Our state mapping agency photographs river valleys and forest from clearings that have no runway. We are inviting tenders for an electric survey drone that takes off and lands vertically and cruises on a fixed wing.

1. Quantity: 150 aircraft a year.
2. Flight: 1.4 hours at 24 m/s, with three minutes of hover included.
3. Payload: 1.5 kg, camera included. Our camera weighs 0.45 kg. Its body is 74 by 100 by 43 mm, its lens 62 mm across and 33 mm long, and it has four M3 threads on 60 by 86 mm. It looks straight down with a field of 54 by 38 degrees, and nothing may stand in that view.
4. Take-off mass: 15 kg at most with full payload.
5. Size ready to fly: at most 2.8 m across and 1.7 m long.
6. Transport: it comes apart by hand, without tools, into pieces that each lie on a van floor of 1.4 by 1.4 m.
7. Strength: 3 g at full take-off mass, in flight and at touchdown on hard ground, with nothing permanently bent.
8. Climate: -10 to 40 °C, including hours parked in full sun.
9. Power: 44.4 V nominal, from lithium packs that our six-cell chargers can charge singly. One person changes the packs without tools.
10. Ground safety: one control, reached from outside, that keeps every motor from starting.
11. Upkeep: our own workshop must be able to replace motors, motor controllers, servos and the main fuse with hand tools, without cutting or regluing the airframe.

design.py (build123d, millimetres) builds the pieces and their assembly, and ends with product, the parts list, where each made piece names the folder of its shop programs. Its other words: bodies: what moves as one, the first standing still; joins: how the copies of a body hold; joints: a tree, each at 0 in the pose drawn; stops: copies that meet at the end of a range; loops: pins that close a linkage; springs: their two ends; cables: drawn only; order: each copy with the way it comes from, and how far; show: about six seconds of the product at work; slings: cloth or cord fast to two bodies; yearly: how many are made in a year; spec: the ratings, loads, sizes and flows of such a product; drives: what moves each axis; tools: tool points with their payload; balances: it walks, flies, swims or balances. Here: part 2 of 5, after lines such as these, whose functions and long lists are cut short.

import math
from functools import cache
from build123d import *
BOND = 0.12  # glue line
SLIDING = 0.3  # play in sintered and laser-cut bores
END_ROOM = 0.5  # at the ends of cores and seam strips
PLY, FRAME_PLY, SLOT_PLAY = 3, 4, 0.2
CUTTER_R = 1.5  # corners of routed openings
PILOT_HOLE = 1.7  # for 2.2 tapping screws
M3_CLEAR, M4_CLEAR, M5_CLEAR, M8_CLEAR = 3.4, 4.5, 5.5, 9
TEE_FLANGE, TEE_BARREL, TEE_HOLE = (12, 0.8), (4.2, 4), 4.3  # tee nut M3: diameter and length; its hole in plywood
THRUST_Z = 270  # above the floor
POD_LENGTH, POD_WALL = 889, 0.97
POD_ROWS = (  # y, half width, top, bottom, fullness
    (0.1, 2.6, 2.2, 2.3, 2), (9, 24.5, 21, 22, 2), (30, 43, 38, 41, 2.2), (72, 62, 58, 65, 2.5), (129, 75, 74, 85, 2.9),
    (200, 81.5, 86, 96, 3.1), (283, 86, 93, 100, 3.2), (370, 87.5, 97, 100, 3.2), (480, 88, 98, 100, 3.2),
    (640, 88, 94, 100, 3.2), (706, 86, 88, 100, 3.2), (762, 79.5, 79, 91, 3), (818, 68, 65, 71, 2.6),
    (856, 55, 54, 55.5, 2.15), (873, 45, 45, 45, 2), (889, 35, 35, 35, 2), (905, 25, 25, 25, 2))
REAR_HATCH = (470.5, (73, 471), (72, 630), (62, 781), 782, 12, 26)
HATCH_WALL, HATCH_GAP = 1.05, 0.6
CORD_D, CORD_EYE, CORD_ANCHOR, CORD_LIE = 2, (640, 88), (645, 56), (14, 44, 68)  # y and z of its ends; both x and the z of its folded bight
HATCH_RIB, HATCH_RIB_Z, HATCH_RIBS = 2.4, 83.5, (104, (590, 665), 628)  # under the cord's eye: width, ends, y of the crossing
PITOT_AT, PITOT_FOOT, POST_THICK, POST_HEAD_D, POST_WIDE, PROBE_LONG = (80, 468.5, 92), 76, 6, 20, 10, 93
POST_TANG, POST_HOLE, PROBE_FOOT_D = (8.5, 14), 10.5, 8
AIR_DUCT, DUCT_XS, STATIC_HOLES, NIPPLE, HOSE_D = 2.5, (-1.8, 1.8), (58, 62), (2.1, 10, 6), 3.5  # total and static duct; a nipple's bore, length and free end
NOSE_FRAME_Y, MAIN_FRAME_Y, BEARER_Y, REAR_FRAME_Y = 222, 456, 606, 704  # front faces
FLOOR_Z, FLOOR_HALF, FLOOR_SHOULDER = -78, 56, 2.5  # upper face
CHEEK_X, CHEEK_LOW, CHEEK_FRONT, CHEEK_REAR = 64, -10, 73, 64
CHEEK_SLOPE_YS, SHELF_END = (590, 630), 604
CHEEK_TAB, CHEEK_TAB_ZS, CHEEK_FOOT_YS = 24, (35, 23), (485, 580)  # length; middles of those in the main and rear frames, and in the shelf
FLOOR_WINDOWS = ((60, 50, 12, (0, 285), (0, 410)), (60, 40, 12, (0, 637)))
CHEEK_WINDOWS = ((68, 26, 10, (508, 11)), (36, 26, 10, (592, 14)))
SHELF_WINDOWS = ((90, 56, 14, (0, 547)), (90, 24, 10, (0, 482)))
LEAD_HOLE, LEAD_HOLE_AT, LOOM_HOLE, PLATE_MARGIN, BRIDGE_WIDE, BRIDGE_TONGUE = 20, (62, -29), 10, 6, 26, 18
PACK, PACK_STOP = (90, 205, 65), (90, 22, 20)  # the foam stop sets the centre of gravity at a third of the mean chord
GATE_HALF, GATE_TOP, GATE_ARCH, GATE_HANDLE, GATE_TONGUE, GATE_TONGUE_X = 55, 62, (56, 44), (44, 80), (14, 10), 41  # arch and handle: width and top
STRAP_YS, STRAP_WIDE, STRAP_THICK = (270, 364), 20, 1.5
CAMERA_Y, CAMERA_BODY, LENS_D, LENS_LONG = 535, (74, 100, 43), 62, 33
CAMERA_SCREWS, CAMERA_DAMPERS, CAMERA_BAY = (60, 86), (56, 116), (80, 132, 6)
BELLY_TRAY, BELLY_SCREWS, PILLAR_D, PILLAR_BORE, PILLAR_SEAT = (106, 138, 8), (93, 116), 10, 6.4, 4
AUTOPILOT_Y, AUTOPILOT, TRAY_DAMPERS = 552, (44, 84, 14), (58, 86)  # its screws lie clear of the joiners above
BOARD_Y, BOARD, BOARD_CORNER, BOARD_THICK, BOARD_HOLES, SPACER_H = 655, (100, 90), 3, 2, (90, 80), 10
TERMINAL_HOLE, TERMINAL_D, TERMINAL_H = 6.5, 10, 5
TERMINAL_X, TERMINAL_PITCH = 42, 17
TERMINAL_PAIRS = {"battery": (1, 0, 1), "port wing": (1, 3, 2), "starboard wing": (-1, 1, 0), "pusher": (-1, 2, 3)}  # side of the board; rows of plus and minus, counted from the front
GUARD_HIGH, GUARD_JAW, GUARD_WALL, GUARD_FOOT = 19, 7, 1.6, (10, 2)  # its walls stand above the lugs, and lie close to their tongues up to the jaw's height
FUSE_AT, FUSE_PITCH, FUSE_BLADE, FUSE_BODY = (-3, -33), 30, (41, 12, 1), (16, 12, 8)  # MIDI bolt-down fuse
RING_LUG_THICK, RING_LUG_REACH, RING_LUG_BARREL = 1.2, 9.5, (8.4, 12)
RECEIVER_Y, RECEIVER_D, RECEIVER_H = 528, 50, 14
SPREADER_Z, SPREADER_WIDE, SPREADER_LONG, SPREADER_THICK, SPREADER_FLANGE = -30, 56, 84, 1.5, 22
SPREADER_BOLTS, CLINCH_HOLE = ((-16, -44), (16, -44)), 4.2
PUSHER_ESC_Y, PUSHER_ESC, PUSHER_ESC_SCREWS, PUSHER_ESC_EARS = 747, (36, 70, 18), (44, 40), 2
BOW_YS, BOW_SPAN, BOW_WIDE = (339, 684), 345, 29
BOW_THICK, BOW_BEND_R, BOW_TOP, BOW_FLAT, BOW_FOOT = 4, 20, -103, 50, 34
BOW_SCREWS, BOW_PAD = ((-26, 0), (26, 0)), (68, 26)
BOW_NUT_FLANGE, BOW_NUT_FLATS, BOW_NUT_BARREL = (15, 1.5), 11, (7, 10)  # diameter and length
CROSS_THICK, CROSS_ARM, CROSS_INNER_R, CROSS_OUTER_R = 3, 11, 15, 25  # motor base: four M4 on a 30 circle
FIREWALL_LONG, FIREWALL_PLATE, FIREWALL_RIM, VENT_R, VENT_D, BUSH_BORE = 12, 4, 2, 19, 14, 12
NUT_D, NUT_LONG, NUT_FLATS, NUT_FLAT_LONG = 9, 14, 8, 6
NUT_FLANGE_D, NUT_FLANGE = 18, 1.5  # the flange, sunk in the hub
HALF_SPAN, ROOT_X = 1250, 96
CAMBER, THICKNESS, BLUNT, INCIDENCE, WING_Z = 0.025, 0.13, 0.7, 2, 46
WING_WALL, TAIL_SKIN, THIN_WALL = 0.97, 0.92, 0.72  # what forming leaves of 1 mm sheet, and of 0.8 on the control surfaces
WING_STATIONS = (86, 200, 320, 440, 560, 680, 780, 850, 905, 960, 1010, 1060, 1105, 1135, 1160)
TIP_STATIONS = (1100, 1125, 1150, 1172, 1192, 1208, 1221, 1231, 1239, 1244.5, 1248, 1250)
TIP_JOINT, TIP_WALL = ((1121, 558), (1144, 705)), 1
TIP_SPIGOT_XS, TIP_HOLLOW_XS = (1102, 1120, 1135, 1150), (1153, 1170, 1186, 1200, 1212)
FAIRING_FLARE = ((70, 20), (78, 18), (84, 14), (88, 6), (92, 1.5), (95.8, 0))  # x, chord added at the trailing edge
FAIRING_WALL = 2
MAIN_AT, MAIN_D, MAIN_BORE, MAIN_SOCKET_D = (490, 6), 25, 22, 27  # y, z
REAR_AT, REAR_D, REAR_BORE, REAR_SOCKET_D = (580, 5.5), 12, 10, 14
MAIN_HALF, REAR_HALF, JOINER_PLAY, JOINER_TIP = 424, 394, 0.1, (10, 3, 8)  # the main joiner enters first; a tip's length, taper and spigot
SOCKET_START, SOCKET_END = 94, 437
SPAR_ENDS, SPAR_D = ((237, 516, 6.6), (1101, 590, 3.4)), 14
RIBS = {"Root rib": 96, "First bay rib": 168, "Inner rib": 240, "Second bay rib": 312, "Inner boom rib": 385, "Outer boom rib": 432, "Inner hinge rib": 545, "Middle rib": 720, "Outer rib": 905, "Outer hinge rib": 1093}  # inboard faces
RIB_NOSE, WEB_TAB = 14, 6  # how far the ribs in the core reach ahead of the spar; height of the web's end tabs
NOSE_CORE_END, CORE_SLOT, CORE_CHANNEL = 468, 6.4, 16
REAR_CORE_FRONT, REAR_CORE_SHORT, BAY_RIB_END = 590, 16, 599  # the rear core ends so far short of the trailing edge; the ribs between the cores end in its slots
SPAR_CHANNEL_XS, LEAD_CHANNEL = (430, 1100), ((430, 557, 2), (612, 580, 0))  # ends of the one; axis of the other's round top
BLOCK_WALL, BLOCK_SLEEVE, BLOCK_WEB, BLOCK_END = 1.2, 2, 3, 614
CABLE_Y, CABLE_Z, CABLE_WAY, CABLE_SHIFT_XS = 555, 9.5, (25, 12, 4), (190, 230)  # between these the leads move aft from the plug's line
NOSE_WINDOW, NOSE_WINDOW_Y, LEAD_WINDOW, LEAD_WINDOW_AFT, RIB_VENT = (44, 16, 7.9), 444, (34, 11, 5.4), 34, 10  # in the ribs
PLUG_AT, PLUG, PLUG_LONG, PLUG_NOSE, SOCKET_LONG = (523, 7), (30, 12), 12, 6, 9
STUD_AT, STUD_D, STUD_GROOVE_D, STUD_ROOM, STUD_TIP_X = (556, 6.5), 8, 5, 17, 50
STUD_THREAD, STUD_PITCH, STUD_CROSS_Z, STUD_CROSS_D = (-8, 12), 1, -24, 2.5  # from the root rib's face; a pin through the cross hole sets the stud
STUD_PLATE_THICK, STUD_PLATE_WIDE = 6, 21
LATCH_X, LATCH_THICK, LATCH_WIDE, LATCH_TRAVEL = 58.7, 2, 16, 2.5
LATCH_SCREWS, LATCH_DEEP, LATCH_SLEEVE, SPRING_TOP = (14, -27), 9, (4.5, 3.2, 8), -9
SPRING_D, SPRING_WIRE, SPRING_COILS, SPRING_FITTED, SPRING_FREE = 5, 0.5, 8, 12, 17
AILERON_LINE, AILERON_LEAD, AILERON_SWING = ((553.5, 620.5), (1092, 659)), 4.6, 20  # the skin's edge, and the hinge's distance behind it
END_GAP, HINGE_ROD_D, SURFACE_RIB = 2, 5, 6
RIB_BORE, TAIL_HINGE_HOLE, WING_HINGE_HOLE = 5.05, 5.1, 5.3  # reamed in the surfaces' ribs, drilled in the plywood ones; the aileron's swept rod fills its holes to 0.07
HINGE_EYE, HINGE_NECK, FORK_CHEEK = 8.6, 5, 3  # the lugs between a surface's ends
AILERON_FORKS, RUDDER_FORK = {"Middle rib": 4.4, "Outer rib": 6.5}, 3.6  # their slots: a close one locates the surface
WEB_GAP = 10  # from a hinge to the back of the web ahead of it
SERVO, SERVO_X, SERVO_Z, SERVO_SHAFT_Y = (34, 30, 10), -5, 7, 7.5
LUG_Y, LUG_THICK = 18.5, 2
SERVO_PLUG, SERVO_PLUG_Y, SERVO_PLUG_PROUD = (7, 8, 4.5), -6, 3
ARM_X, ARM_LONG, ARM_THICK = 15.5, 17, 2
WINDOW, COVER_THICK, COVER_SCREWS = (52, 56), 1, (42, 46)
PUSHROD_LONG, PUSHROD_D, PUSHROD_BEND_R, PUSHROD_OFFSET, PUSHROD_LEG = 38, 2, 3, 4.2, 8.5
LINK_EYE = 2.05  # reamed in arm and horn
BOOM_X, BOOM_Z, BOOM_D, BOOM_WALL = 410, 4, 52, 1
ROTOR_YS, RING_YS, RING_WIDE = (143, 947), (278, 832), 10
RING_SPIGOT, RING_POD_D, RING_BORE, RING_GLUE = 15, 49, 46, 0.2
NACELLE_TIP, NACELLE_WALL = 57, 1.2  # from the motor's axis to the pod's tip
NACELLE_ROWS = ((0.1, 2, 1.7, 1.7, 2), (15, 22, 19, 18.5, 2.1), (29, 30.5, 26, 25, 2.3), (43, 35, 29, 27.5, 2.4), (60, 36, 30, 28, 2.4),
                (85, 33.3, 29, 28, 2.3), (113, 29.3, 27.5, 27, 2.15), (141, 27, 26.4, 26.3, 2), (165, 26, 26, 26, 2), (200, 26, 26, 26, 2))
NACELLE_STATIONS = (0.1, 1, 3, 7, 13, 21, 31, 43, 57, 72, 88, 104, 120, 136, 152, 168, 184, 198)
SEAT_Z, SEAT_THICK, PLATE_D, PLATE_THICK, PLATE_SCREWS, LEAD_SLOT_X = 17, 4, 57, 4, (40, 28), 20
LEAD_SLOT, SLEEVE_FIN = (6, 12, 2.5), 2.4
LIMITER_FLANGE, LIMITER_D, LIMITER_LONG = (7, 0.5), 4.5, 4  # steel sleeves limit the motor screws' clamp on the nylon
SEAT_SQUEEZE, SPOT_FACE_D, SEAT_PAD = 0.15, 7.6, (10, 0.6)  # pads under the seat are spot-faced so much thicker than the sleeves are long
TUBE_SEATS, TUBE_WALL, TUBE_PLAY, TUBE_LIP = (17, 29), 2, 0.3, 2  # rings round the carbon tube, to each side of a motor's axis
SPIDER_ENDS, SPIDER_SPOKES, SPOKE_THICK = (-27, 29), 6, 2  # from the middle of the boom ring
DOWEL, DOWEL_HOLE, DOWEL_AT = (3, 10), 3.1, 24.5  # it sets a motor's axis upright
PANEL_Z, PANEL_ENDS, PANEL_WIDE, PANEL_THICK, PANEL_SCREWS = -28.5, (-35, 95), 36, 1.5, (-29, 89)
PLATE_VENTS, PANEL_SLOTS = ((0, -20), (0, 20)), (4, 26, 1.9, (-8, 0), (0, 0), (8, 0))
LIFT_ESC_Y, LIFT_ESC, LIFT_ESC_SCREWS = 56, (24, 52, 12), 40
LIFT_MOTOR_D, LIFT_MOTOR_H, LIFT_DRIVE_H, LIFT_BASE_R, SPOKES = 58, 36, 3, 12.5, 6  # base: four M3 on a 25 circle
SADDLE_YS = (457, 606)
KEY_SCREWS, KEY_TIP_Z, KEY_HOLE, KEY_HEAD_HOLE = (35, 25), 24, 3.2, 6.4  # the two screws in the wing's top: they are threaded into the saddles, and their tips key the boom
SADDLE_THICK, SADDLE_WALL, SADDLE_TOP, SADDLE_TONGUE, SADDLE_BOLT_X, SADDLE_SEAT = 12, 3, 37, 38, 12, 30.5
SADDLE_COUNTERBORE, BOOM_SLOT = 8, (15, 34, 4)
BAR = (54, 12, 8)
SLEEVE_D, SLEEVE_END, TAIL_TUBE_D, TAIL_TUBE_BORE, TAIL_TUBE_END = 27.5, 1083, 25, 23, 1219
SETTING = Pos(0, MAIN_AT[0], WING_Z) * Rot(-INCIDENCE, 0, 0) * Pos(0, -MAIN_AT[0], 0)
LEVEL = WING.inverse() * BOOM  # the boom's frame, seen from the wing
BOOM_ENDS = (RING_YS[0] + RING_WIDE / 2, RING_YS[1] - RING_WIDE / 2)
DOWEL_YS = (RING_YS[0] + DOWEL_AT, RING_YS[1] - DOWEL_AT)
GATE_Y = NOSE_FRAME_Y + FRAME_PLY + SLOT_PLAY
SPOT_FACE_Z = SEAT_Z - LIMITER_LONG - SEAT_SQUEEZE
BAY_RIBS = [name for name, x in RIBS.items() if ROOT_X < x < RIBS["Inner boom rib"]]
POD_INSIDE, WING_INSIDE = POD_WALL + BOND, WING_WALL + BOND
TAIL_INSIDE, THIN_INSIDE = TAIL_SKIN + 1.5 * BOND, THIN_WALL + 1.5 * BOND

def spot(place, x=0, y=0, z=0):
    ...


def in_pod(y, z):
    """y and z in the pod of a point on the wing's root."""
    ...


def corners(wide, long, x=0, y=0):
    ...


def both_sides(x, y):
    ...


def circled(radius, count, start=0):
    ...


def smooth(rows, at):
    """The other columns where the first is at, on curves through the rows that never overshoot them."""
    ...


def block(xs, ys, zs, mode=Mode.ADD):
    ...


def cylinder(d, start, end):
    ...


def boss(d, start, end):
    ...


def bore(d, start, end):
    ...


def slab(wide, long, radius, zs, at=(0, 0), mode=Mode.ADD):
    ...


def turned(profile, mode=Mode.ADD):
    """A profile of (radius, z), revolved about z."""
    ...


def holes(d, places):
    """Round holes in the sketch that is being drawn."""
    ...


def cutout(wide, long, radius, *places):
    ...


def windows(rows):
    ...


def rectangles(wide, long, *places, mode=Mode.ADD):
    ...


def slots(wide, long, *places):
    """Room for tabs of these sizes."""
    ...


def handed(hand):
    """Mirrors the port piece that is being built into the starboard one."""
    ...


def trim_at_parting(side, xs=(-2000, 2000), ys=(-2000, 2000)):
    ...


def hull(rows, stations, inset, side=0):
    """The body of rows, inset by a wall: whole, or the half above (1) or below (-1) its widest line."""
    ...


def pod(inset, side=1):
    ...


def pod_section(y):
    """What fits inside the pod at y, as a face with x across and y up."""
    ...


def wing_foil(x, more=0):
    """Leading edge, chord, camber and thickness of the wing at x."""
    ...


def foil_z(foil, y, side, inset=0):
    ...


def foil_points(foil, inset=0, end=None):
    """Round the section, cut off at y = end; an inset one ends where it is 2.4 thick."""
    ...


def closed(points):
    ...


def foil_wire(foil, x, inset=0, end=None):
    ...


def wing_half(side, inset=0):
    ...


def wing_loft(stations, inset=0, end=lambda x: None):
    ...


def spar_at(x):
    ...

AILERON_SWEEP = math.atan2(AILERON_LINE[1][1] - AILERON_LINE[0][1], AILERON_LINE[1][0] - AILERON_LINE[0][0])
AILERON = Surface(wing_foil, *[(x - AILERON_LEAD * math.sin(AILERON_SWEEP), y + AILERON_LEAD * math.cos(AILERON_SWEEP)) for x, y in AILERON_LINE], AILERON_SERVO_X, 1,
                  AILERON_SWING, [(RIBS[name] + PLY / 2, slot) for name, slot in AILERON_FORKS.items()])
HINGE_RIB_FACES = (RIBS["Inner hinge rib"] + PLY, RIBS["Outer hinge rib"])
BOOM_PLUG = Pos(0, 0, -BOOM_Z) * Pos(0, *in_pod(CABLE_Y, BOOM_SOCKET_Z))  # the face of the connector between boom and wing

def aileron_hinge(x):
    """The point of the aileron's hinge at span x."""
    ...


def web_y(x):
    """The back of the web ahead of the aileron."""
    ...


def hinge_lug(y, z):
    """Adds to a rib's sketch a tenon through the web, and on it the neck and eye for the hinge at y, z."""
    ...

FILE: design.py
def make_floor_bearer():
    """Stands in the belly behind the camera's bay."""
    with BuildPart() as bearer:
        with BuildSketch():
            add(pod_section(BEARER_Y + FRAME_PLY))
            with Locations((0, FLOOR_Z - PLY)):
                Rectangle(2 * FLOOR_HALF, 100, align=(Align.CENTER, Align.MAX), mode=Mode.INTERSECT)
        extrude(amount=FRAME_PLY)
    return bearer.part


def make_floor():
    """The nose and main frames stop against the shoulders of its battery bay."""
    ends, bay = (NOSE_FRAME_Y - 3, REAR_FRAME_Y + FRAME_PLY + 3), (NOSE_FRAME_Y + FRAME_PLY, MAIN_FRAME_Y)
    with BuildPart() as floor:
        with BuildSketch():
            with Locations((0, sum(ends) / 2)):
                RectangleRounded(2 * FLOOR_HALF, ends[1] - ends[0], 2)
            rectangles(2 * (FLOOR_HALF + FLOOR_SHOULDER), bay[1] - bay[0], (0, sum(bay) / 2))
            slots(GATE_TONGUE[0] + SLOT_PLAY, FRAME_PLY + SLOT_PLAY, *both_sides(GATE_TONGUE_X, GATE_Y + FRAME_PLY / 2))
            for y in STRAP_YS:
                cutout(3, STRAP_WIDE + 2, 1, *[(side * (PACK[0] / 2 + 1.4), y) for side in (-1, 1)])
            windows(FLOOR_WINDOWS)
            cutout(*CAMERA_BAY, (0, CAMERA_Y))
            holes(TEE_HOLE, corners(*BELLY_SCREWS, y=CAMERA_Y))
            holes(M3_CLEAR, corners(*BOARD_HOLES, y=BOARD_Y))
        extrude(amount=PLY)
    return floor.part


def make_cheek():
    """The wing's root rib inside the pod; x runs aft and y up."""
    front, (latch_y, latch_z) = MAIN_FRAME_Y + FRAME_PLY, in_pod(*STUD_AT)
    with BuildPart() as cheek:
        with BuildSketch():
            Polygon((front, CHEEK_LOW), (REAR_FRAME_Y, CHEEK_LOW), (REAR_FRAME_Y, CHEEK_REAR), (CHEEK_SLOPE_YS[1], CHEEK_REAR), (CHEEK_SLOPE_YS[0], CHEEK_FRONT), (front, CHEEK_FRONT), align=None)
            rectangles(2 * FRAME_PLY, CHEEK_TAB, *zip((front, REAR_FRAME_Y), CHEEK_TAB_ZS))
            rectangles(CHEEK_TAB, 2 * PLY, *[(y, CHEEK_LOW) for y in CHEEK_FOOT_YS])
            rectangles(BRIDGE_TONGUE + SLOT_PLAY, 2 * PLY, (RECEIVER_Y, CHEEK_FRONT), mode=Mode.SUBTRACT)
            for d, at in ((MAIN_D + 0.1, MAIN_AT), (REAR_D + 0.1, REAR_AT), (LOOM_HOLE, PLUG_AT), (STUD_D + 0.6, STUD_AT)):
                holes(d, [in_pod(*at)])
            holes(TEE_HOLE, [(latch_y, latch_z + z) for z in LATCH_SCREWS])
            holes(CORD_D + 1, [CORD_ANCHOR])
            windows(CHEEK_WINDOWS)
        extrude(amount=PLY)
    return cheek.part


def make_shelf():
    front = MAIN_FRAME_Y + FRAME_PLY
    with BuildPart() as shelf:
        with BuildSketch():
            with Locations((0, (front + SHELF_END) / 2)):
                RectangleRounded(2 * (CHEEK_X + PLY), SHELF_END - front, 2)
            slots(2 * PLY, CHEEK_TAB, *[at for y in CHEEK_FOOT_YS for at in both_sides(CHEEK_X + PLY, y)])
            windows(SHELF_WINDOWS)
            holes(M3_CLEAR, corners(*TRAY_DAMPERS, y=AUTOPILOT_Y))
        extrude(amount=PLY)
    return shelf.part


def make_autopilot_tray():
    with BuildPart() as tray:
        with BuildSketch():
            RectangleRounded(TRAY_DAMPERS[0] + 2 * PLATE_MARGIN, TRAY_DAMPERS[1] + 2 * PLATE_MARGIN, PLATE_MARGIN)
            holes(M3_CLEAR, corners(*TRAY_DAMPERS))
        extrude(amount=PLY)
    return tray.part


def make_camera_plate():
    with BuildPart() as plate:
        with BuildSketch():
            RectangleRounded(CAMERA_BODY[0], CAMERA_DAMPERS[1] + 2 * PLATE_MARGIN, PLATE_MARGIN)
            holes(LENS_D + 2, [(0, 0)])
            holes(M3_CLEAR, corners(*CAMERA_DAMPERS) + corners(*CAMERA_SCREWS))
        extrude(amount=PLY)
    return plate.part


def make_camera_tray():
    """A piece of the belly that comes off with the camera: four pillars carry the dampers, four more are screwed to the floor."""
    under, (wide, long) = FLOOR_Z - PLY, BELLY_SCREWS
    pillars = ((corners(*CAMERA_DAMPERS, y=CAMERA_Y), FLOOR_Z, PLY), (corners(wide, long, y=CAMERA_Y), under, PILLAR_SEAT))
    with BuildPart() as tray:
        slab(*BELLY_TRAY, (-110, under), (0, CAMERA_Y))
        add(pod(HATCH_WALL, -1), mode=Mode.SUBTRACT)
        for y in (CAMERA_Y - long / 2, CAMERA_Y + long / 2):
            block((-wide / 2, wide / 2), (y - HATCH_RIB / 2, y + HATCH_RIB / 2), (-110, under - 1))
        add([cylinder(PILLAR_D, (*at, -110), (*at, top)) for places, top, seat in pillars for at in places])
        add(pod(0, -1), mode=Mode.INTERSECT)
        bore(LENS_D + 4, (0, CAMERA_Y, -110), (0, CAMERA_Y, under))
        for places, top, seat in pillars:
            add([cylinder(d, (*at, -110), (*at, z)) for at in places for d, z in ((PILLAR_BORE, top - seat), (M3_CLEAR, top))], mode=Mode.SUBTRACT)
        add([cylinder(TEE_HOLE + 0.3, (*at, FLOOR_Z - TEE_BARREL[1] - 0.5), (*at, under)) for at in pillars[1][0]], mode=Mode.SUBTRACT)
    return tray.part


def make_receiver_bridge():
    """Its shoulders space the cheeks' upper edges."""
    with BuildPart() as bridge:
        with BuildSketch():
            Rectangle(2 * CHEEK_X, BRIDGE_WIDE)
            Rectangle(2 * (CHEEK_X + PLY), BRIDGE_TONGUE)
            Circle(RECEIVER_D / 2 + 1)
        extrude(amount=PLY)
    return bridge.part


def terminals(pair):
    """Plus and minus of a pair of heavy leads, from the board's middle."""
    side, *rows = TERMINAL_PAIRS[pair]
    return [(side * TERMINAL_X, (row - 1.5) * TERMINAL_PITCH) for row in rows]


LEAD_TERMINALS = [at for pair in TERMINAL_PAIRS for at in terminals(pair)]
FUSE_TERMINALS = [(FUSE_AT[0] + side * FUSE_PITCH / 2, FUSE_AT[1]) for side in (1, -1)]


def make_distribution_board():
    with BuildPart() as board:
        with BuildSketch():
            RectangleRounded(*BOARD, BOARD_CORNER)
            holes(3.2, corners(*BOARD_HOLES))
            holes(TERMINAL_HOLE, LEAD_TERMINALS + FUSE_TERMINALS)
        extrude(amount=BOARD_THICK)
    return board.part


def make_terminal_guard():
    """Stands on the board's edge under two of its screws. Each lug drops into a stall of its own, which keeps it from turning and walls it off from the next."""
    jaw, stall, (foot_wide, foot_thick) = TERMINAL_D / 2 + SLIDING, (TERMINAL_PITCH - GUARD_WALL) / 2, GUARD_FOOT
    back, mouth, half = TERMINAL_X - jaw, TERMINAL_X + RING_LUG_REACH + TERMINAL_D / 2, 2 * TERMINAL_PITCH + GUARD_WALL / 2
    flank, (screw_x, screw_y) = [(jaw, 0), (jaw, GUARD_JAW), (stall, GUARD_JAW + stall - jaw), (stall, GUARD_HIGH)], corners(*BOARD_HOLES)[-1]
    with BuildPart() as guard:
        block((back - GUARD_WALL, mouth), (-half, half), (0, GUARD_HIGH))
        slab(foot_wide, 2 * screw_y + foot_wide, 3, (0, foot_thick), (screw_x, 0))
        with BuildSketch(Plane.YZ.offset(back)), GridLocations(TERMINAL_PITCH, 0, len(LEAD_TERMINALS) // 2, 1):
            Polygon(*flank, *[(-y, z) for y, z in flank[::-1]], align=None)
        extrude(amount=mouth - back, mode=Mode.SUBTRACT)
        for y in (-screw_y, screw_y):
            bore(M3_CLEAR, (screw_x, y, 0), (screw_x, y, foot_thick))
    return guard.part


SPREADER_HOLES = corners(*PUSHER_ESC_SCREWS, y=PUSHER_ESC_Y - REAR_FRAME_Y - FRAME_PLY)


def make_heat_spreader():
    """An angle on the rear frame that carries the pusher's controller; the origin is its outer corner."""
    t = SPREADER_THICK
    with BuildPart() as angle:
        with BuildSketch(Plane.YZ) as section:
            Polygon((0, 0), (0, -SPREADER_FLANGE), (t, -SPREADER_FLANGE), (t, -t), (SPREADER_LONG, -t), (SPREADER_LONG, 0), align=None)
            fillet(section.vertices().sort_by_distance((0, 0, 0))[0], 2 * t)
            fillet(section.vertices().sort_by_distance((t, -t, 0))[0], t)
        extrude(amount=SPREADER_WIDE / 2, both=True)
        for x, z in SPREADER_BOLTS:
            bore(M3_CLEAR, (x, -1, z - SPREADER_Z), (x, 3, z - SPREADER_Z))
        for x, y in SPREADER_HOLES:
            bore(CLINCH_HOLE, (x, y, -3), (x, y, 1))
    return angle.part


def firewall_profile():
    rear, front = (smooth(POD_ROWS, y)[0] for y in (POD_LENGTH, POD_LENGTH - FIREWALL_LONG))
    taper = (front - rear) / FIREWALL_LONG
    small = round(rear - POD_INSIDE * math.hypot(1, taper) - 0.25, 1)  # the shells curve in between its two rims
    large = round(small + taper * FIREWALL_LONG - 0.45, 1)
    return [(6, 0), (small, 0), (large, 0.6 - FIREWALL_LONG), (large, -FIREWALL_LONG), (large - FIREWALL_RIM, -FIREWALL_LONG), (small - 1, -FIREWALL_PLATE), (6, -FIREWALL_PLATE)]


FIREWALL_HOLES = ((VENT_D, circled(VENT_R, 4)), (8.5, circled(CROSS_INNER_R, 4, 45)), (3, circled(CROSS_OUTER_R, 4, 45)))  # air and leads, screw heads, M3


def make_firewall():
    with BuildPart() as dish:
        turned(firewall_profile())
        for d, places in FIREWALL_HOLES:
            with Locations(*places):
                Hole(d / 2)
    return dish.part


def make_cross_mount():
    with BuildPart() as cross:
        with BuildSketch():
            for angle in (45, -45):
                SlotCenterToCenter(2 * CROSS_OUTER_R, CROSS_ARM, rotation=angle)
            Circle(12)
            holes(12, [(0, 0)])
            holes(M4_CLEAR, circled(CROSS_INNER_R, 4, 45))
            holes(M3_CLEAR, circled(CROSS_OUTER_R, 4, 45))
        extrude(amount=CROSS_THICK)
    return cross.part


def nut_profile():
    r = NUT_D / 2
    return [(3, 0), (NUT_FLANGE_D / 2, 0), (NUT_FLANGE_D / 2, NUT_FLANGE), (r, NUT_FLANGE), (r, NUT_LONG - 0.4), (r - 0.4, NUT_LONG), (3, NUT_LONG)]


def make_propeller_nut():
    """A sleeve nut, M6 through, with two flats for an 8 mm spanner."""
    with BuildPart() as nut:
        turned(nut_profile())
        for xs in ((NUT_FLATS / 2, NUT_D), (-NUT_D, -NUT_FLATS / 2)):
            block(xs, (-NUT_D, NUT_D), (NUT_LONG - NUT_FLAT_LONG, NUT_LONG), Mode.SUBTRACT)
    return nut.part


def make_bow_block():
    """Carries a landing bow's load through the belly up to the floor; two keyed nuts reach down through it to the bow."""
    y = BOW_YS[0]
    with BuildPart() as foot:
        slab(BOW_PAD[0] + 22, BOW_PAD[1] + 13, 6, (BOW_TOP, BOW_TOP + 10))
        add(pod(POD_INSIDE, -1).moved(Pos(0, -y, 0)), mode=Mode.INTERSECT)
        slab(*BOW_PAD, 4, (BOW_TOP, FLOOR_Z - PLY))
        slab(BOW_PAD[0] / 2, BOW_PAD[1] - 5, 3, (BOW_TOP + 2.5, FLOOR_Z), mode=Mode.SUBTRACT)
        for at in BOW_SCREWS:
            bore(BOW_NUT_BARREL[0] + SLIDING, (*at, BOW_TOP), (*at, FLOOR_Z))
            slab(BOW_NUT_FLATS + SLIDING, BOW_NUT_FLANGE[0] + SLIDING, 2, (BOW_TOP + BOW_NUT_BARREL[1], FLOOR_Z), at, Mode.SUBTRACT)
    return foot.part


def bow_line():
    """Corners of the bow's mid-line on the port side, as x and z above the floor."""
    top, foot = THRUST_Z + BOW_TOP - BOW_THICK / 2, BOW_THICK / 2
    return [(BOW_FLAT, top), (BOW_SPAN / 2 - BOW_FOOT, foot), (BOW_SPAN / 2, foot)]


def make_landing_bow():
    line = bow_line()
    with BuildPart() as bow:
        with BuildLine(Plane.XZ) as path:
            FilletPolyline(*[(-x, z) for x, z in line[::-1]], *line, radius=BOW_BEND_R + BOW_THICK / 2)
        with BuildSketch(Plane.YZ.offset(-BOW_SPAN / 2)), Locations((0, BOW_THICK / 2)):
            Rectangle(BOW_WIDE, BOW_THICK)
        sweep(path=path.wire())
        for at in BOW_SCREWS:
            bore(M5_CLEAR, (*at, line[0][1] - 5), (*at, line[0][1] + 5))
    return bow.part


def make_root_fairing(hand=1):
    """The wing's stub on the pod, hollow toward it; the port one also carries the probe's post."""
    to_wing, face = SETTING.inverse(), FAIRING_FLARE[-1][0]
    with BuildPart() as post_boss:
        slab(POST_TANG[0] + 6, POST_THICK + 6, 3, (45, PITOT_FOOT), PITOT_AT[:2])
    with BuildPart() as post_socket:
        slab(POST_TANG[0] + 0.3, POST_THICK + 0.3, 0.2, (48, PITOT_FOOT + 1), PITOT_AT[:2])
    with BuildPart() as room:
        add(Solid.make_loft([foil_wire(wing_foil(ROOT_X), x, FAIRING_WALL) for x in (60, face - FAIRING_WALL)], ruled=True))
        for d, at in ((MAIN_SOCKET_D + 4, MAIN_AT), (REAR_SOCKET_D + 4, REAR_AT), (STUD_ROOM + 3.4, STUD_AT)):
            bore(d, (50, *at), (100, *at))
        block((50, 100), (PLUG_AT[0] - 21, PLUG_AT[0] + 27), (-20, 40), Mode.SUBTRACT)
    with BuildPart() as fairing:
        add(Solid.make_loft([foil_wire(wing_foil(ROOT_X, more), x) for x, more in FAIRING_FLARE]))
        add(room.part, mode=Mode.SUBTRACT)
        if hand > 0:
            add(post_boss.part.moved(to_wing))
            add(post_socket.part.moved(to_wing), mode=Mode.SUBTRACT)
        add(pod(-BOND).moved(to_wing), mode=Mode.SUBTRACT)
        block((0, REAR_HATCH[1][0] + 1), (0, POD_LENGTH), (0, 60), Mode.SUBTRACT)  # clear of the hatch
        for d, at in ((MAIN_D + 0.1, MAIN_AT), (REAR_D + 0.1, REAR_AT), (STUD_ROOM, STUD_AT)):
            bore(d, (50, *at), (100, *at))
        for d, at in ((MAIN_SOCKET_D + 0.6, MAIN_AT), (REAR_SOCKET_D + 0.6, REAR_AT)):
            bore(d, (SOCKET_START - 2, *at), (100, *at))
        with BuildSketch(Plane.YZ.offset(50)), Locations(PLUG_AT):
            RectangleRounded(PLUG[0] + 0.2, PLUG[1] + 0.2, 2)
        extrude(amount=50, mode=Mode.SUBTRACT)
        handed(hand)
    return fairing.part


def post_outline():
    """About the probe's axis; x runs across and y up."""
    foot = PITOT_FOOT - PITOT_AT[2]
    with BuildSketch() as outline:
        Circle(POST_HEAD_D / 2)
        Rectangle(POST_WIDE, -foot, align=(Align.CENTER, Align.MAX))
        with Locations((0, foot)):
            Rectangle(*POST_TANG, align=(Align.CENTER, Align.MAX))
        Circle(PROBE_FOOT_D / 2 + 0.1, mode=Mode.SUBTRACT)
    return outline.sketch


POST_END = PITOT_FOOT - POST_TANG[1] - PITOT_AT[2]


def make_probe_post():
    """Two ducts lead total and static pressure from the probe's foot down its tang, to the hoses."""
    with BuildPart() as post:
        extrude(post_outline(), amount=POST_THICK / 2, both=True)
        for x in DUCT_XS:
            bore(AIR_DUCT, (x, POST_END, 0), (x, 0, 0))
    return post.part


def make_latch_housing():
    """About the stud's axis, against the cheek. Its screws clamp through steel sleeves, so that they can't pinch the plate."""
    middle, (top, low) = LATCH_X + LATCH_THICK / 2, LATCH_SCREWS
    with BuildPart() as housing:
        with BuildSketch(Plane.YZ.offset(CHEEK_X)), Locations((0, (top + low) / 2)):
            RectangleRounded(LATCH_WIDE + 5, top - low + 12, 3)
        extrude(amount=-LATCH_DEEP)
        block((LATCH_X - 0.3, LATCH_X + LATCH_THICK + 0.3), (-LATCH_WIDE / 2 - 0.3, LATCH_WIDE / 2 + 0.3), (SPRING_TOP - LATCH_TRAVEL - 1, 30), Mode.SUBTRACT)
        bore(SPRING_D + 0.6, (middle, 0, SPRING_TOP - SPRING_FITTED), (middle, 0, 30))
        bore(STUD_D + 0.6, (40, 0, 0), (70, 0, 0))
        for z in LATCH_SCREWS:
            bore(LATCH_SLEEVE[0] + 0.2, (40, 0, z), (70, 0, z))
    return housing.part


def make_latch_plate():
    """Drawn latched: its eye's lower edge lies 1.5 deep in the stud's groove, and clears the stud by 1 when a finger presses its top; x runs aft and y up."""
    eye, sleeve = STUD_D + 0.6, LATCH_SLEEVE[0]
    with BuildPart() as plate:
        with BuildSketch():
            with Locations((0, SPRING_TOP)):
                RectangleRounded(LATCH_WIDE, 35, 2, align=(Align.CENTER, Align.MIN))
                Rectangle(3, 8)
            with Locations((0, (STUD_D + 2 - STUD_GROOVE_D) / 2)):
                SlotOverall(STUD_D + 2, eye, rotation=90, mode=Mode.SUBTRACT)
            with Locations((0, LATCH_SCREWS[0] + LATCH_TRAVEL / 2 - 0.25)):
                SlotOverall(sleeve + 0.5 + LATCH_TRAVEL, sleeve + 0.4, rotation=90, mode=Mode.SUBTRACT)
        extrude(amount=LATCH_THICK / 2, both=True)
    return plate.part


def make_latch_spring():
    with BuildPart() as spring:
        boss(SPRING_D, (0, 0, 0), (0, 0, SPRING_FITTED))
        bore(SPRING_D - 2 * SPRING_WIRE, (0, 0, 0), (0, 0, SPRING_FITTED))
    return spring.part


def stud_profile():
    """From the root rib's face: a fine thread on the full diameter to both sides of it, which runs out in the shank; then groove and conical nose toward -z."""
    r, groove, tip, end = STUD_D / 2, LATCH_X - ROOT_X, STUD_TIP_X - ROOT_X, STUD_THREAD[1]
    return [(0, end), (r - 0.8, end), (r, end - 0.8), (r, groove + LATCH_THICK + 0.6),
            (STUD_GROOVE_D / 2, groove + LATCH_THICK + 0.6), (STUD_GROOVE_D / 2, groove), (r, groove), (r, tip + 6), (1, tip), (0, tip)]


def make_wing_stud():
    """Screwed in or out until the latch drops in with the wing home, then locked by its thin nut, which clamps the root rib between washer and plate."""
    with BuildPart() as stud:
        turned(stud_profile())
        bore(STUD_CROSS_D, (-STUD_D, 0, STUD_CROSS_Z), (STUD_D, 0, STUD_CROSS_Z))
    return stud.part


def make_stud_plate():
    """The stud's nut, about its axis behind the root rib: its eye round the rear socket keeps it from turning."""
    eye = Vector(REAR_AT) - Vector(STUD_AT)
    with BuildPart() as plate:
        with BuildSketch():
            SlotCenterPoint(eye / 2, eye, STUD_PLATE_WIDE)
            holes(STUD_D, [(0, 0)])
            holes(REAR_SOCKET_D + SLIDING, [eye])
        extrude(amount=STUD_PLATE_THICK / 2, both=True)
    return plate.part


def make_joiner_tip(d, bore_d):
    """Leads a joiner into its socket; z = 0 is the tube's end."""
    (long, taper, spigot), inside, r = JOINER_TIP, d / 2 - 4.5, bore_d / 2 - BOND
    with BuildPart() as tip:
        turned([(inside, -spigot), (r - 0.5, -spigot), (r, 0.5 - spigot), (r, 0), (d / 2 - SLIDING, 0), (d / 2 - taper, long), (inside, long)])
    return tip.part


# ================================================================ wing
def beyond_tip_joint(shift=0):
    (x0, y0), (x1, y1) = TIP_JOINT
    with BuildSketch() as plan:
        Polygon((1.2 * x0 - 0.2 * x1 + shift, 1.2 * y0 - 0.2 * y1), (1300, 1.2 * y0 - 0.2 * y1), (1300, 1.2 * y1 - 0.2 * y0), (1.2 * x1 - 0.2 * x0 + shift, 1.2 * y1 - 0.2 * y0), align=None)
    return plan.sketch

def wing_skin_openings(side):
    """All that is routed off a wing skin: both ends and the aileron's bay; above, the holes for the boom's screws; below, the windows for saddles, plug and servo."""
    (x0, y0), (x1, y1) = AILERON_LINE
    lead, chord = wing_foil(ROOT_X)[:2]
    with BuildSketch() as plan:
        with Locations((ROOT_X, lead + chord / 2)):
            Rectangle(40, chord + 30, align=(Align.MAX, Align.CENTER))
        add(beyond_tip_joint())
        with Locations(Pos((x0 + x1) / 2, (y0 + y1) / 2) * Rot(0, 0, math.degrees(AILERON_SWEEP))):
            RectangleRounded(math.hypot(x1 - x0, y1 - y0), 80, CUTTER_R + 0.1, align=(Align.CENTER, Align.MIN))
        if side > 0:
            with Locations(*[tuple(spot(LEVEL, 0, y, KEY_TIP_Z + long))[:2] for y, long in zip(SADDLE_YS, KEY_SCREWS)]):
                Circle(KEY_HEAD_HOLE / 2)
        else:
            with Locations(*[(BOOM_X, y) for y in SADDLE_YS]):
                RectangleRounded(SADDLE_TONGUE + 3, SADDLE_THICK + 2.6, 2)
            with Locations((BOOM_X, CABLE_Y)):
                RectangleRounded(PLUG[1] + 0.2, PLUG[0] + 0.2, 2)
            bay = spot(AILERON.frame * AILERON.bay)
            with Locations(Pos(bay.X, bay.Y) * Rot(0, 0, math.degrees(AILERON_SWEEP))):
                RectangleRounded(WINDOW[0] + 0.8, WINDOW[1] + 0.8, 4)
    return plan.sketch


def make_wing_skin(side, hand=1):
    with BuildPart() as skin:
        add(wing_half(side))
        add(wing_half(side, WING_WALL), mode=Mode.SUBTRACT)
        trim_at_parting(side)
        extrude(wing_skin_openings(side), amount=40, dir=(0, 0, side), mode=Mode.SUBTRACT)
        handed(hand)
    return skin.part


def make_wing_tip(hand=1):
    """A piece of its own, since a sheet can't be drawn round its edge"""
    with BuildPart() as tip:
        add(wing_loft(TIP_STATIONS))
        extrude(beyond_tip_joint(BOND), amount=30, both=True, mode=Mode.INTERSECT)
        add(wing_loft(TIP_SPIGOT_XS, WING_INSIDE))
        add(wing_loft((TIP_SPIGOT_XS[0] - 2, *TIP_SPIGOT_XS[1:-1], TIP_HOLLOW_XS[0] + 3), WING_INSIDE + TIP_WALL), mode=Mode.SUBTRACT)
        add(wing_loft(TIP_HOLLOW_XS, TIP_WALL + 0.2), mode=Mode.SUBTRACT)
        handed(hand)
    return tip.part


def rib_front(name):
    """Where a rib begins that leaves the wing's nose to a core."""
    x = RIBS[name]
    if name in BAY_RIBS:
        return NOSE_CORE_END + END_ROOM
    return round(spar_at(x + PLY / 2).Y - RIB_NOSE) if SOCKET_END < x < HINGE_RIB_FACES[1] else None


def rib_hinge(name):
    """The aileron's hinge in a rib's own axes."""
    at = aileron_hinge(RIBS[name] + PLY / 2)
    return Vector(at.Y, at.Z)


def make_rib(name):
    """x runs aft and y up; its outline is that of its outboard face."""
    x = RIBS[name]
    foil, spar, hinge = wing_foil(x + PLY), spar_at(x + PLY / 2), rib_hinge(name)
    centre = lambda y: (y, (foil_z(foil, y, 1) + foil_z(foil, y, -1)) / 2)
    end = web_y(x) - PLY if name in AILERON_FORKS else BAY_RIB_END if name in BAY_RIBS else None
    with BuildPart() as rib:
        with BuildSketch():
            add(Face(closed(foil_points(foil, WING_INSIDE, end))))
            if rib_front(name):
                with Locations((rib_front(name), 0)):
                    Rectangle(200, 80, align=(Align.MAX, Align.CENTER), mode=Mode.SUBTRACT)
            if x < SOCKET_END:
                play = 0.1 if "boom" in name else SLIDING
                holes(MAIN_SOCKET_D + play, [MAIN_AT])
                holes(REAR_SOCKET_D + play, [REAR_AT])
            if x == ROOT_X:
                cutout(PLUG[0] + 0.2, PLUG[1] + 0.2, 2, PLUG_AT)
                cutout(*NOSE_WINDOW, centre(NOSE_WINDOW_Y))
                holes(M8_CLEAR, [STUD_AT])
            if x > SPAR_ENDS[0][0]:
                holes(SPAR_D + 0.4, [(spar.Y, spar.Z)])
            if ROOT_X < x < SOCKET_END:
                cutout(*CABLE_WAY, PLUG_AT if x < CABLE_SHIFT_XS[0] else (CABLE_Y, CABLE_Z))
            if "boom" in name:
                for y in SADDLE_YS:
                    with Locations(Pos(*tuple(spot(LEVEL, 0, y, SADDLE_TOP + BAR[2] / 2))[1:]) * Rot(0, 0, INCIDENCE)):
                        Rectangle(BAR[1] + 0.2, BAR[2] + 0.2, mode=Mode.SUBTRACT)
            if name == "Inner hinge rib":
                cutout(*LEAD_WINDOW, centre(spar.Y + LEAD_WINDOW_AFT))
            if name == "Outer hinge rib":
                holes(RIB_VENT, [centre((spar.Y + web_y(x)) / 2)])
            if "hinge" in name:
                slots(PLY + SLOT_PLAY, WEB_TAB, (hinge.X - WEB_GAP - PLY / 2, hinge.Y))
            if name in AILERON_FORKS:
                hinge_lug(hinge.X, hinge.Y)
            if x > SOCKET_END:
                holes(WING_HINGE_HOLE, [hinge])
        extrude(amount=PLY / 2, both=True)
    return rib.part


def make_aileron_web():
    """The rear spar, of the skins' material. Its tabs and slots space and clock the four outer ribs; x runs along it and y up."""
    at_rib = lambda name: ((RIBS[name] + PLY / 2 - HINGE_RIB_FACES[0] - PLY / 2 * math.sin(AILERON_SWEEP)) / math.cos(AILERON_SWEEP), rib_hinge(name).Y)
    stations = [HINGE_RIB_FACES[0] + 0.02 + (HINGE_RIB_FACES[1] - HINGE_RIB_FACES[0] - 0.26) * k / 8 for k in range(9)]
    upper, lower = ([((x - HINGE_RIB_FACES[0]) / math.cos(AILERON_SWEEP), foil_z(wing_foil(x), web_y(x), side, WING_INSIDE)) for x in stations] for side in (1, -1))
    with BuildPart() as web:
        with BuildSketch():
            with BuildLine():
                Spline(*upper)
                Spline(*lower)
                Line(upper[0], lower[0])
                Line(upper[-1], lower[-1])
            make_face()
            rectangles(PLY + 1, WEB_TAB, *[Vector(at_rib(name)) + (dx, 0) for name, dx in (("Inner hinge rib", 0.7), ("Outer hinge rib", -0.7))])
            slots(PLY + SLOT_PLAY, HINGE_EYE, *map(at_rib, AILERON_FORKS))
        extrude(amount=PLY / 2, both=True)
    return web.part


def core_end(x):
    return web_y(x) - PLY - END_ROOM


def core_body():
    """What the cores are cut from: the inside of the skins."""
    return wing_loft(WING_STATIONS, WING_INSIDE)


INNER_CORE_XS = (ROOT_X + PLY + END_ROOM, BOOM_X - BAR[0] / 2 - END_ROOM)


def core_plan(outer):
    """The outer core's ends and back, with a slot for each rib; or the nose core's."""
    xs = (BOOM_X + BAR[0] / 2 + END_ROOM, HINGE_RIB_FACES[1] - END_ROOM) if outer else INNER_CORE_XS
    front = round(wing_foil(xs[0])[0]) - 10
    with BuildSketch() as plan:
        Polygon(*[(x, front) for x in xs], *[(x, core_end(x) if outer else NOSE_CORE_END) for x in xs[::-1]], align=None)
        for name in ("Inner hinge rib", *AILERON_FORKS) if outer else ():
            with Locations((RIBS[name] + PLY / 2, rib_front(name) + 99)):
                SlotOverall(200, CORE_SLOT, rotation=90, mode=Mode.SUBTRACT)
    return plan.sketch


CORE_CHANNELS = ([spar_at(x) - (0, 0, (CORE_CHANNEL - SPAR_D) / 2 - SLIDING) for x in SPAR_CHANNEL_XS], [Vector(p) for p in LEAD_CHANNEL])
SERVO_BAY = spot(AILERON.frame * AILERON.bay)
SERVO_POCKET = Pos(SERVO_BAY.X, SERVO_BAY.Y + 2, 8.5) * Rot(0, 0, math.degrees(AILERON_SWEEP)), (WINDOW[0] + 14, WINDOW[1] + 12, CORE_SLOT / 2)  # its roof and plan


def make_wing_core(outer, hand=1):
    """Closed-cell structural foam, 50 kg/m3. Bonded to both skins, it keeps them from buckling and backs the leading edge's seam; spar and servo lead lie in channels from below."""
    with BuildPart() as core:
        add(core_body())
        extrude(core_plan(outer), amount=30, both=True, mode=Mode.INTERSECT)
        if outer:
            for start, end in CORE_CHANNELS:
                with BuildSketch(Plane(start, x_dir=Vector(0, 0, 1).cross(end - start), z_dir=end - start)), Locations((0, -15)):
                    SlotCenterToCenter(30, CORE_CHANNEL, rotation=90)
                extrude(amount=(end - start).length, mode=Mode.SUBTRACT)
            with BuildSketch(Plane(SERVO_POCKET[0])):
                RectangleRounded(*SERVO_POCKET[1])
            extrude(amount=-30, mode=Mode.SUBTRACT)
        handed(hand)
    return core.part


def rear_core_end(x):
    return sum(wing_foil(x)[:2]) - REAR_CORE_SHORT


def rear_core_plan():
    with BuildSketch() as plan:
        Polygon(*[(x, REAR_CORE_FRONT) for x in INNER_CORE_XS], *[(x, rear_core_end(x)) for x in INNER_CORE_XS[::-1]], align=None)
        with Locations(*[(RIBS[name] + PLY / 2, BAY_RIB_END + 1) for name in BAY_RIBS]):
            SlotOverall(40, CORE_SLOT, rotation=90, align=(Align.MAX, Align.CENTER), mode=Mode.SUBTRACT)
    return plan.sketch


def make_rear_core(hand=1):
    """The inner wing's rear web, of the same foam. It fills the section behind the rear socket, backs the trailing edge's seam and spaces the bay's ribs,
    so that the skins, which carry the boom's torque to the root, stand free in panels of only 70 x 122."""
    with BuildPart() as core:
        add(core_body())
        extrude(rear_core_plan(), amount=30, both=True, mode=Mode.INTERSECT)
        handed(hand)
    return core.part


def make_boom_block(hand=1):
    """Fills the bay between the boom ribs: it ties the spar to both sockets and both skins, sleeves the saddle bars, and backs the boom's connector."""
    xs = (RIBS["Inner boom rib"] + PLY + BOND, RIBS["Outer boom rib"] - BOND)
    over, spar, wall = (xs[0] - 2, xs[1] + 2), spar_at(BOOM_X), BLOCK_WALL + SLIDING
    tubes = [(d + SLIDING, *[(x, *at) for x in over]) for d, at in ((MAIN_SOCKET_D, MAIN_AT), (REAR_SOCKET_D, REAR_AT))] + [(SPAR_D + SLIDING, *map(spar_at, over))]
    across, socket = (-BAR[0] / 2, BAR[0] / 2), LEVEL * BOOM_PLUG
    with BuildPart() as housings:
        for y in SADDLE_YS:
            block(across, (y - BAR[1] / 2 - wall, y + BAR[1] / 2 + wall), (20, SADDLE_TOP + BAR[2] + wall))
            boss(KEY_HEAD_HOLE + 3, (0, y, SADDLE_TOP), (0, y, 80))
    with BuildPart() as pockets:
        for y, long in zip(SADDLE_YS, KEY_SCREWS):
            block(across, (y - BAR[1] / 2 - BOND, y + BAR[1] / 2 + BOND), (SADDLE_TOP - BOND, SADDLE_TOP + BAR[2] + BOND))
            block((-SADDLE_TONGUE / 2 - SLIDING, SADDLE_TONGUE / 2 + SLIDING), (y - SADDLE_THICK / 2 - SLIDING, y + SADDLE_THICK / 2 + SLIDING), (20, SADDLE_TOP + 1))
            boss(M3_CLEAR, (0, y, SADDLE_TOP), (0, y, 80))
            boss(KEY_HEAD_HOLE, (0, y, KEY_TIP_Z + long), (0, y, 80))
    with BuildPart() as cup:
        slab(PLUG[1] + 2 * wall, PLUG[0] + 2 * wall, 3, (-3, SOCKET_LONG + 2))
    with BuildPart() as seat:
        slab(PLUG[1] + 2 * BOND, PLUG[0] + 2 * BOND, 2, (-4, SOCKET_LONG))
        block((-PLUG[1], PLUG[1]), (3.5 - PLUG[0] / 2, PLUG[0] / 2 - 3.5), (SOCKET_LONG - 1, SOCKET_LONG + 3))
    with BuildPart() as room:
        add(wing_loft((xs[0] - 1, xs[1] + 1), WING_INSIDE + BLOCK_WALL, lambda x: BLOCK_END - BLOCK_WALL))
        for d, start, end in tubes:
            bore(d + 2 * BLOCK_SLEEVE, start, end)
        for y in (spar.Y, REAR_AT[0]):
            block(over, (y - BLOCK_WEB / 2, y + BLOCK_WEB / 2), (-30, 30), Mode.SUBTRACT)
        block(over, (MAIN_AT[0], spar.Y), (spar.Z - BLOCK_WEB / 2, spar.Z + BLOCK_WEB / 2), Mode.SUBTRACT)
        add([housings.part.moved(LEVEL), cup.part.moved(socket)], mode=Mode.SUBTRACT)
    with BuildPart() as body:
        add(wing_loft(xs, WING_INSIDE, lambda x: BLOCK_END))
        add(room.part, mode=Mode.SUBTRACT)
        for tube in tubes:
            bore(*tube)
        add([pockets.part.moved(LEVEL), seat.part.moved(socket)], mode=Mode.SUBTRACT)
        handed(hand)
    return body.part


def make_saddle_bar():
    with BuildPart() as bar:
        Box(*BAR)
        with GridLocations(2 * SADDLE_BOLT_X, 0, 2, 1):
            Hole(2)
        Hole(M3_CLEAR / 2)
    return bar.part


# ================================================================ control surfaces
def make_surface_skin(surface, hand=1):
    """The upper half; turned over, the other hand's is the lower."""
    with BuildPart() as skin:
        add(surface.half_body())
        add(surface.half_body(THIN_WALL, 12), mode=Mode.SUBTRACT)
        trim_at_parting(1, xs=(END_GAP, surface.long - END_GAP))
        extrude(surface.notches(), amount=20, mode=Mode.SUBTRACT)
        handed(hand)
    return skin.part


def make_surface_rib(surface, x, slot=0):
    """Turns on the hinge rod; with a slot, it is the fork for a lug."""
    half = slot / 2 + FORK_CHEEK if slot else SURFACE_RIB / 2
    with BuildPart() as rib:
        add(Solid.make_loft([surface.rib_wire(x + dx) for dx in (-half, half)], ruled=True).moved(Pos(-x, 0, 0)))
        if slot:
            block((-slot / 2, slot / 2), (-20, HINGE_EYE / 2 + 1), (-20, 20), Mode.SUBTRACT)
        bore(RIB_BORE, (-20, 0, 0), (20, 0, 0))
    return rib.part


RIB_END = END_GAP + SURFACE_RIB / 2
AILERON_RIBS = {  # place along the hinge, and slot
    "Inner aileron rib": (RIB_END, 0), "Aileron horn rib": (AILERON.horn_x, 0),
    "Third aileron rib": AILERON.forks[0], "Fourth aileron rib": ((AILERON.forks[0][0] + AILERON.forks[1][0]) / 2, 0),
    "Fifth aileron rib": AILERON.forks[1], "Sixth aileron rib": ((AILERON.forks[1][0] + AILERON.long - RIB_END) / 2, 0),
    "Outer aileron rib": (AILERON.long - RIB_END, 0)}


def make_horn(surface):
    """Bonded under the surface; its eye is as far from the hinge as the servo arm's is from its shaft."""
    radius, fall = surface.section(surface.horn_x)[0], surface.flank(surface.horn_x)
    face = Rot(math.degrees(fall), 0, 0) * Pos(0, 0, -radius - BOND)
    eye = surface.eye
    root = [tuple(spot(face, 0, y, -0.6))[1:] for y in (1.5, 20)]
    with BuildPart() as horn:
        with BuildSketch(Plane(face)), Locations((0, 12)):
            RectangleRounded(12, 22, 3)
        extrude(amount=-1.2)
        with BuildSketch(Plane.YZ):
            Polygon(root[0], (eye[0] - 3.1, eye[1] + 0.8), (eye[0] + 1.8, eye[1] - 2.6), root[1], align=None)
            with Locations(eye):
                Circle(3.3)
            holes(LINK_EYE, [eye])
        extrude(amount=ARM_THICK / 2, both=True)
    return horn.part


def make_servo_frame(surface, hand=1):
    """Bonded inside the lower skin round its window; z = 0 is the skin's outer face."""
    middle = spot(surface.frame * surface.bay)
    inside = Solid.make_loft([foil_wire(surface.foil_at(middle.X + dx), middle.X + dx, WING_INSIDE if surface is AILERON else TAIL_INSIDE) for dx in (-45, 45)], ruled=True)
    lug_top, top = SERVO_Z + LUG_THICK / 2, SERVO_Z + SERVO[2] / 2 + 1
    with BuildPart() as frame:
        slab(WINDOW[0] + 12, WINDOW[1] + 6, 5, (0, 3.8))
        add(inside.moved((surface.frame * surface.bay).inverse()), mode=Mode.INTERSECT)
        slab(*WINDOW, 4, (COVER_THICK, 3.8))
        slab(WINDOW[0], WINDOW[1], 4, (-2, COVER_THICK), mode=Mode.SUBTRACT)
        slab(22, 2 * LUG_Y + 10, 3, (2, top))
        for at in corners(*COVER_SCREWS):
            boss(5.4, (*at, 2), (*at, 7))
            bore(PILOT_HOLE, (*at, 0), (*at, 8))
        slab(2 * (SERVO[0] / 2 - SERVO_X) + 1, SERVO[1] + 0.6, 0.5, (0, top), mode=Mode.SUBTRACT)
        slab(18, 2 * LUG_Y + 7.6, 1, (0, lug_top), mode=Mode.SUBTRACT)
        slab(WINDOW[0] - 0.6, SERVO_PLUG[1] + 4, 1, (0, top), (0, SERVO_PLUG_Y), Mode.SUBTRACT)  # the servo comes out with its plug
        for at in corners(-2 * SERVO_X, 2 * LUG_Y):
            bore(PILOT_HOLE, (*at, 0), (*at, top))
        handed(hand)
    return frame.part


def make_servo_cover():
    with BuildPart() as cover:
        with BuildSketch():
            RectangleRounded(WINDOW[0] - 0.2, WINDOW[1] - 0.2, 4)
            cutout(ARM_THICK + 2.5, 34, 2, (ARM_X, 0))
            holes(2.5, corners(*COVER_SCREWS))
        extrude(amount=COVER_THICK)
    return cover.part


def make_pushrod():
    """A wire with both ends turned through the eyes, which lie on the y axis."""
    tip = PUSHROD_OFFSET - PUSHROD_LEG
    with BuildPart() as rod:
        with BuildLine() as path:
            FilletPolyline((tip, 0), (PUSHROD_OFFSET, 0), (PUSHROD_OFFSET, PUSHROD_LONG), (tip, PUSHROD_LONG), radius=PUSHROD_BEND_R)
        with BuildSketch(Plane.YZ.offset(tip)):
            Circle(PUSHROD_D / 2)
        sweep(path=path.wire())
    return rod.part


# ================================================================ booms
def make_boom_tube():
    with BuildPart() as tube:
        boss(BOOM_D, (0, BOOM_ENDS[0], 0), (0, BOOM_ENDS[1], 0))
        bore(BOOM_D - 2 * BOOM_WALL, (0, BOOM_ENDS[0], 0), (0, BOOM_ENDS[1], 0))
        slab(*BOOM_SLOT, (0, BOOM_D), (0, BOOM_PLUG.position.Y), Mode.SUBTRACT)
        for d, ys, side in ((KEY_HOLE, SADDLE_YS, 1), (DOWEL_HOLE, DOWEL_YS, -1)):
            for y in ys:
                bore(d, (0, y, 0), (0, y, side * BOOM_D))
    return tube.part


def ring_profile():
    """The motor pod goes on the upper spigot, the boom tube on the lower."""
    band, end, pod_r, tube_r, c = RING_WIDE / 2, RING_WIDE / 2 + RING_SPIGOT, RING_POD_D / 2, BOOM_D / 2 - BOOM_WALL - RING_GLUE, 0.5
    return [(RING_BORE / 2, end), (pod_r - c, end), (pod_r, end - c), (pod_r, band), (BOOM_D / 2 + 0.2, band), (BOOM_D / 2 + 0.2, -band),
            (tube_r, -band), (tube_r, c - end), (tube_r - c, -end), (RING_BORE / 2, -end)]


def make_boom_ring():
    with BuildPart() as ring:
        turned(ring_profile())
    return ring.part


def make_motor_pod(rear=False):
    """About its motor's axis, with y toward the wing. A carbon tube carries its motor seat back to the spider, which reaches through the boom ring.

    In the rear one this is the tail tube, which leaves through a sleeve."""
    ring = abs(RING_YS[rear] - ROTOR_YS[rear])
    end, spider = ring - RING_WIDE / 2, [ring + y for y in SPIDER_ENDS]
    outer, inner = (hull(NACELLE_ROWS, NACELLE_STATIONS, inset).moved(Pos(0, -NACELLE_TIP, 0)) for inset in (0, NACELLE_WALL))
    sleeve, last, hub_d, under_seat = ROTOR_YS[1] - SLEEVE_END, -TUBE_SEATS[1], TAIL_TUBE_D + 2 * TUBE_WALL, SEAT_Z - SEAT_THICK
    panel_long, panel_at = PANEL_ENDS[1] - PANEL_ENDS[0], (0, sum(PANEL_ENDS) / 2)
    with BuildPart() as spokes:
        with BuildSketch(Plane.XZ.offset(-spider[0])):
            Circle(hub_d / 2)
            with PolarLocations(0, SPIDER_SPOKES, 90):
                Rectangle(BOOM_D / 2 - 0.5, SPOKE_THICK, align=(Align.MIN, Align.CENTER))
        extrude(amount=spider[0] - spider[1])
        boss(DOWEL_HOLE + 3.5, (0, ring + DOWEL_AT, 0), (0, ring + DOWEL_AT, -BOOM_D / 2))
        with BuildSketch() as room_in_ring:
            r, spigot_end = RING_BORE / 2 - RING_GLUE, end - RING_SPIGOT - 2
            Polygon((0, spider[0]), (BOOM_D / 2, spider[0]), (BOOM_D / 2, spigot_end), (r, spigot_end), (r, spider[1] - 1), (r - 1, spider[1]), (0, spider[1]), align=None)
        revolve(room_in_ring.sketch, Axis.Y, mode=Mode.INTERSECT)
    with BuildPart() as room:
        add(inner)
        bore(LIFT_MOTOR_D + 5, (0, 0, under_seat), (0, 0, 40))
        block((-40, 40), (end - RING_SPIGOT - 1, 200), (-40, 40), Mode.SUBTRACT)
        slab(PANEL_WIDE, panel_long, 12, (PANEL_Z - 1, PANEL_Z + 2.5), panel_at, Mode.SUBTRACT)
        for y in PANEL_SCREWS:
            bore(9, (0, y, PANEL_Z - 1), (0, y, PANEL_Z + 9))
        if rear:
            bore(SLEEVE_D + 1, (0, sleeve, 0), (0, last + 1, 0))
            fin = (-SLEEVE_FIN / 2, SLEEVE_FIN / 2)  # crossed fins hold the shell on the sleeve
            block(fin, (sleeve, last), (-40, 40), Mode.SUBTRACT)
            block((-40, 40), (sleeve, last - 2), fin, Mode.SUBTRACT)
    with BuildPart() as shell:
        add(outer)
        block((-50, 50), (-100, end), (-50, 50), Mode.INTERSECT)
        slab(PANEL_WIDE, panel_long, 12, (PANEL_Z, -8), panel_at)
        if rear:
            boss(SLEEVE_D, (0, sleeve, 0), (0, last, 0))
        add(room.part, mode=Mode.SUBTRACT)
        bore(RING_POD_D + 2 * RING_GLUE, (0, end - RING_SPIGOT - 2, 0), (0, end, 0))
        bore(LIFT_MOTOR_D + 1.6, (0, 0, SEAT_Z), (0, 0, 40))
        bore(2 * LIFT_BASE_R + 8, (0, 0, 10), (0, 0, 40))
        slab(2 * LEAD_SLOT_X + LEAD_SLOT[0] + 3, LEAD_SLOT[1] + 3, 3, (10, 40), mode=Mode.SUBTRACT)
        for at in corners(*PLATE_SCREWS):
            boss(SEAT_PAD[0], (*at, under_seat - SEAT_PAD[1]), (*at, under_seat + 1))
            bore(LIMITER_D + 0.2, (*at, 10), (*at, 40))
            bore(SPOT_FACE_D, (*at, -40), (*at, SPOT_FACE_Z))  # also the driver's way, and an air inlet
        slab(PANEL_WIDE - 8, PANEL_SCREWS[1] - PANEL_SCREWS[0] - 11, 3, (PANEL_Z, -15), (0, sum(PANEL_SCREWS) / 2), Mode.SUBTRACT)
        for ys in (TUBE_SEATS, [-y for y in TUBE_SEATS[::-1]]):
            boss(hub_d, (0, ys[0], 0), (0, ys[1], 0))
            block((-9, 9), ys, (0, under_seat + 1))
        add(spokes.part)
        add([cylinder(4, (0, y, PANEL_Z), (0, y, PANEL_Z + 7.5)) for y in PANEL_SCREWS], mode=Mode.SUBTRACT)
        tube = (sleeve, spider[1] - TUBE_LIP) if rear else (last + TUBE_LIP, spider[1])
        bore(TAIL_TUBE_D + TUBE_PLAY, (0, tube[0], 0), (0, tube[1], 0))
        bore(TAIL_TUBE_BORE - 1, (0, last - 1, 0), (0, spider[1], 0))
        bore(DOWEL_HOLE, (0, ring + DOWEL_AT, DOWEL[1] + 0.5 - BOOM_D / 2), (0, ring + DOWEL_AT, -BOOM_D))
    return shell.part


def make_motor_plate():
    with BuildPart() as plate:
        with BuildSketch():
            Circle(PLATE_D / 2)
            holes(12, [(0, 0)])
            holes(M3_CLEAR, circled(LIFT_BASE_R, 4, 45))
            holes(3, corners(*PLATE_SCREWS))
            cutout(*LEAD_SLOT, *both_sides(LEAD_SLOT_X, 0))
            holes(10, PLATE_VENTS)
        extrude(amount=PLATE_THICK)
    return plate.part


def make_cooling_panel():
    """Closes a motor pod's belly and takes its controller's heat into the rotor's wash."""
    with BuildPart() as panel:
        with BuildSketch():
            with Locations((0, sum(PANEL_ENDS) / 2)):
                RectangleRounded(PANEL_WIDE, PANEL_ENDS[1] - PANEL_ENDS[0], 12)
            holes(M3_CLEAR, [(0, y) for y in (*PANEL_SCREWS, LIFT_ESC_Y - LIFT_ESC_SCREWS / 2, LIFT_ESC_Y + LIFT_ESC_SCREWS / 2)])
            cutout(*PANEL_SLOTS)  # air inlet and drain
        extrude(amount=PANEL_THICK)
    return panel.part
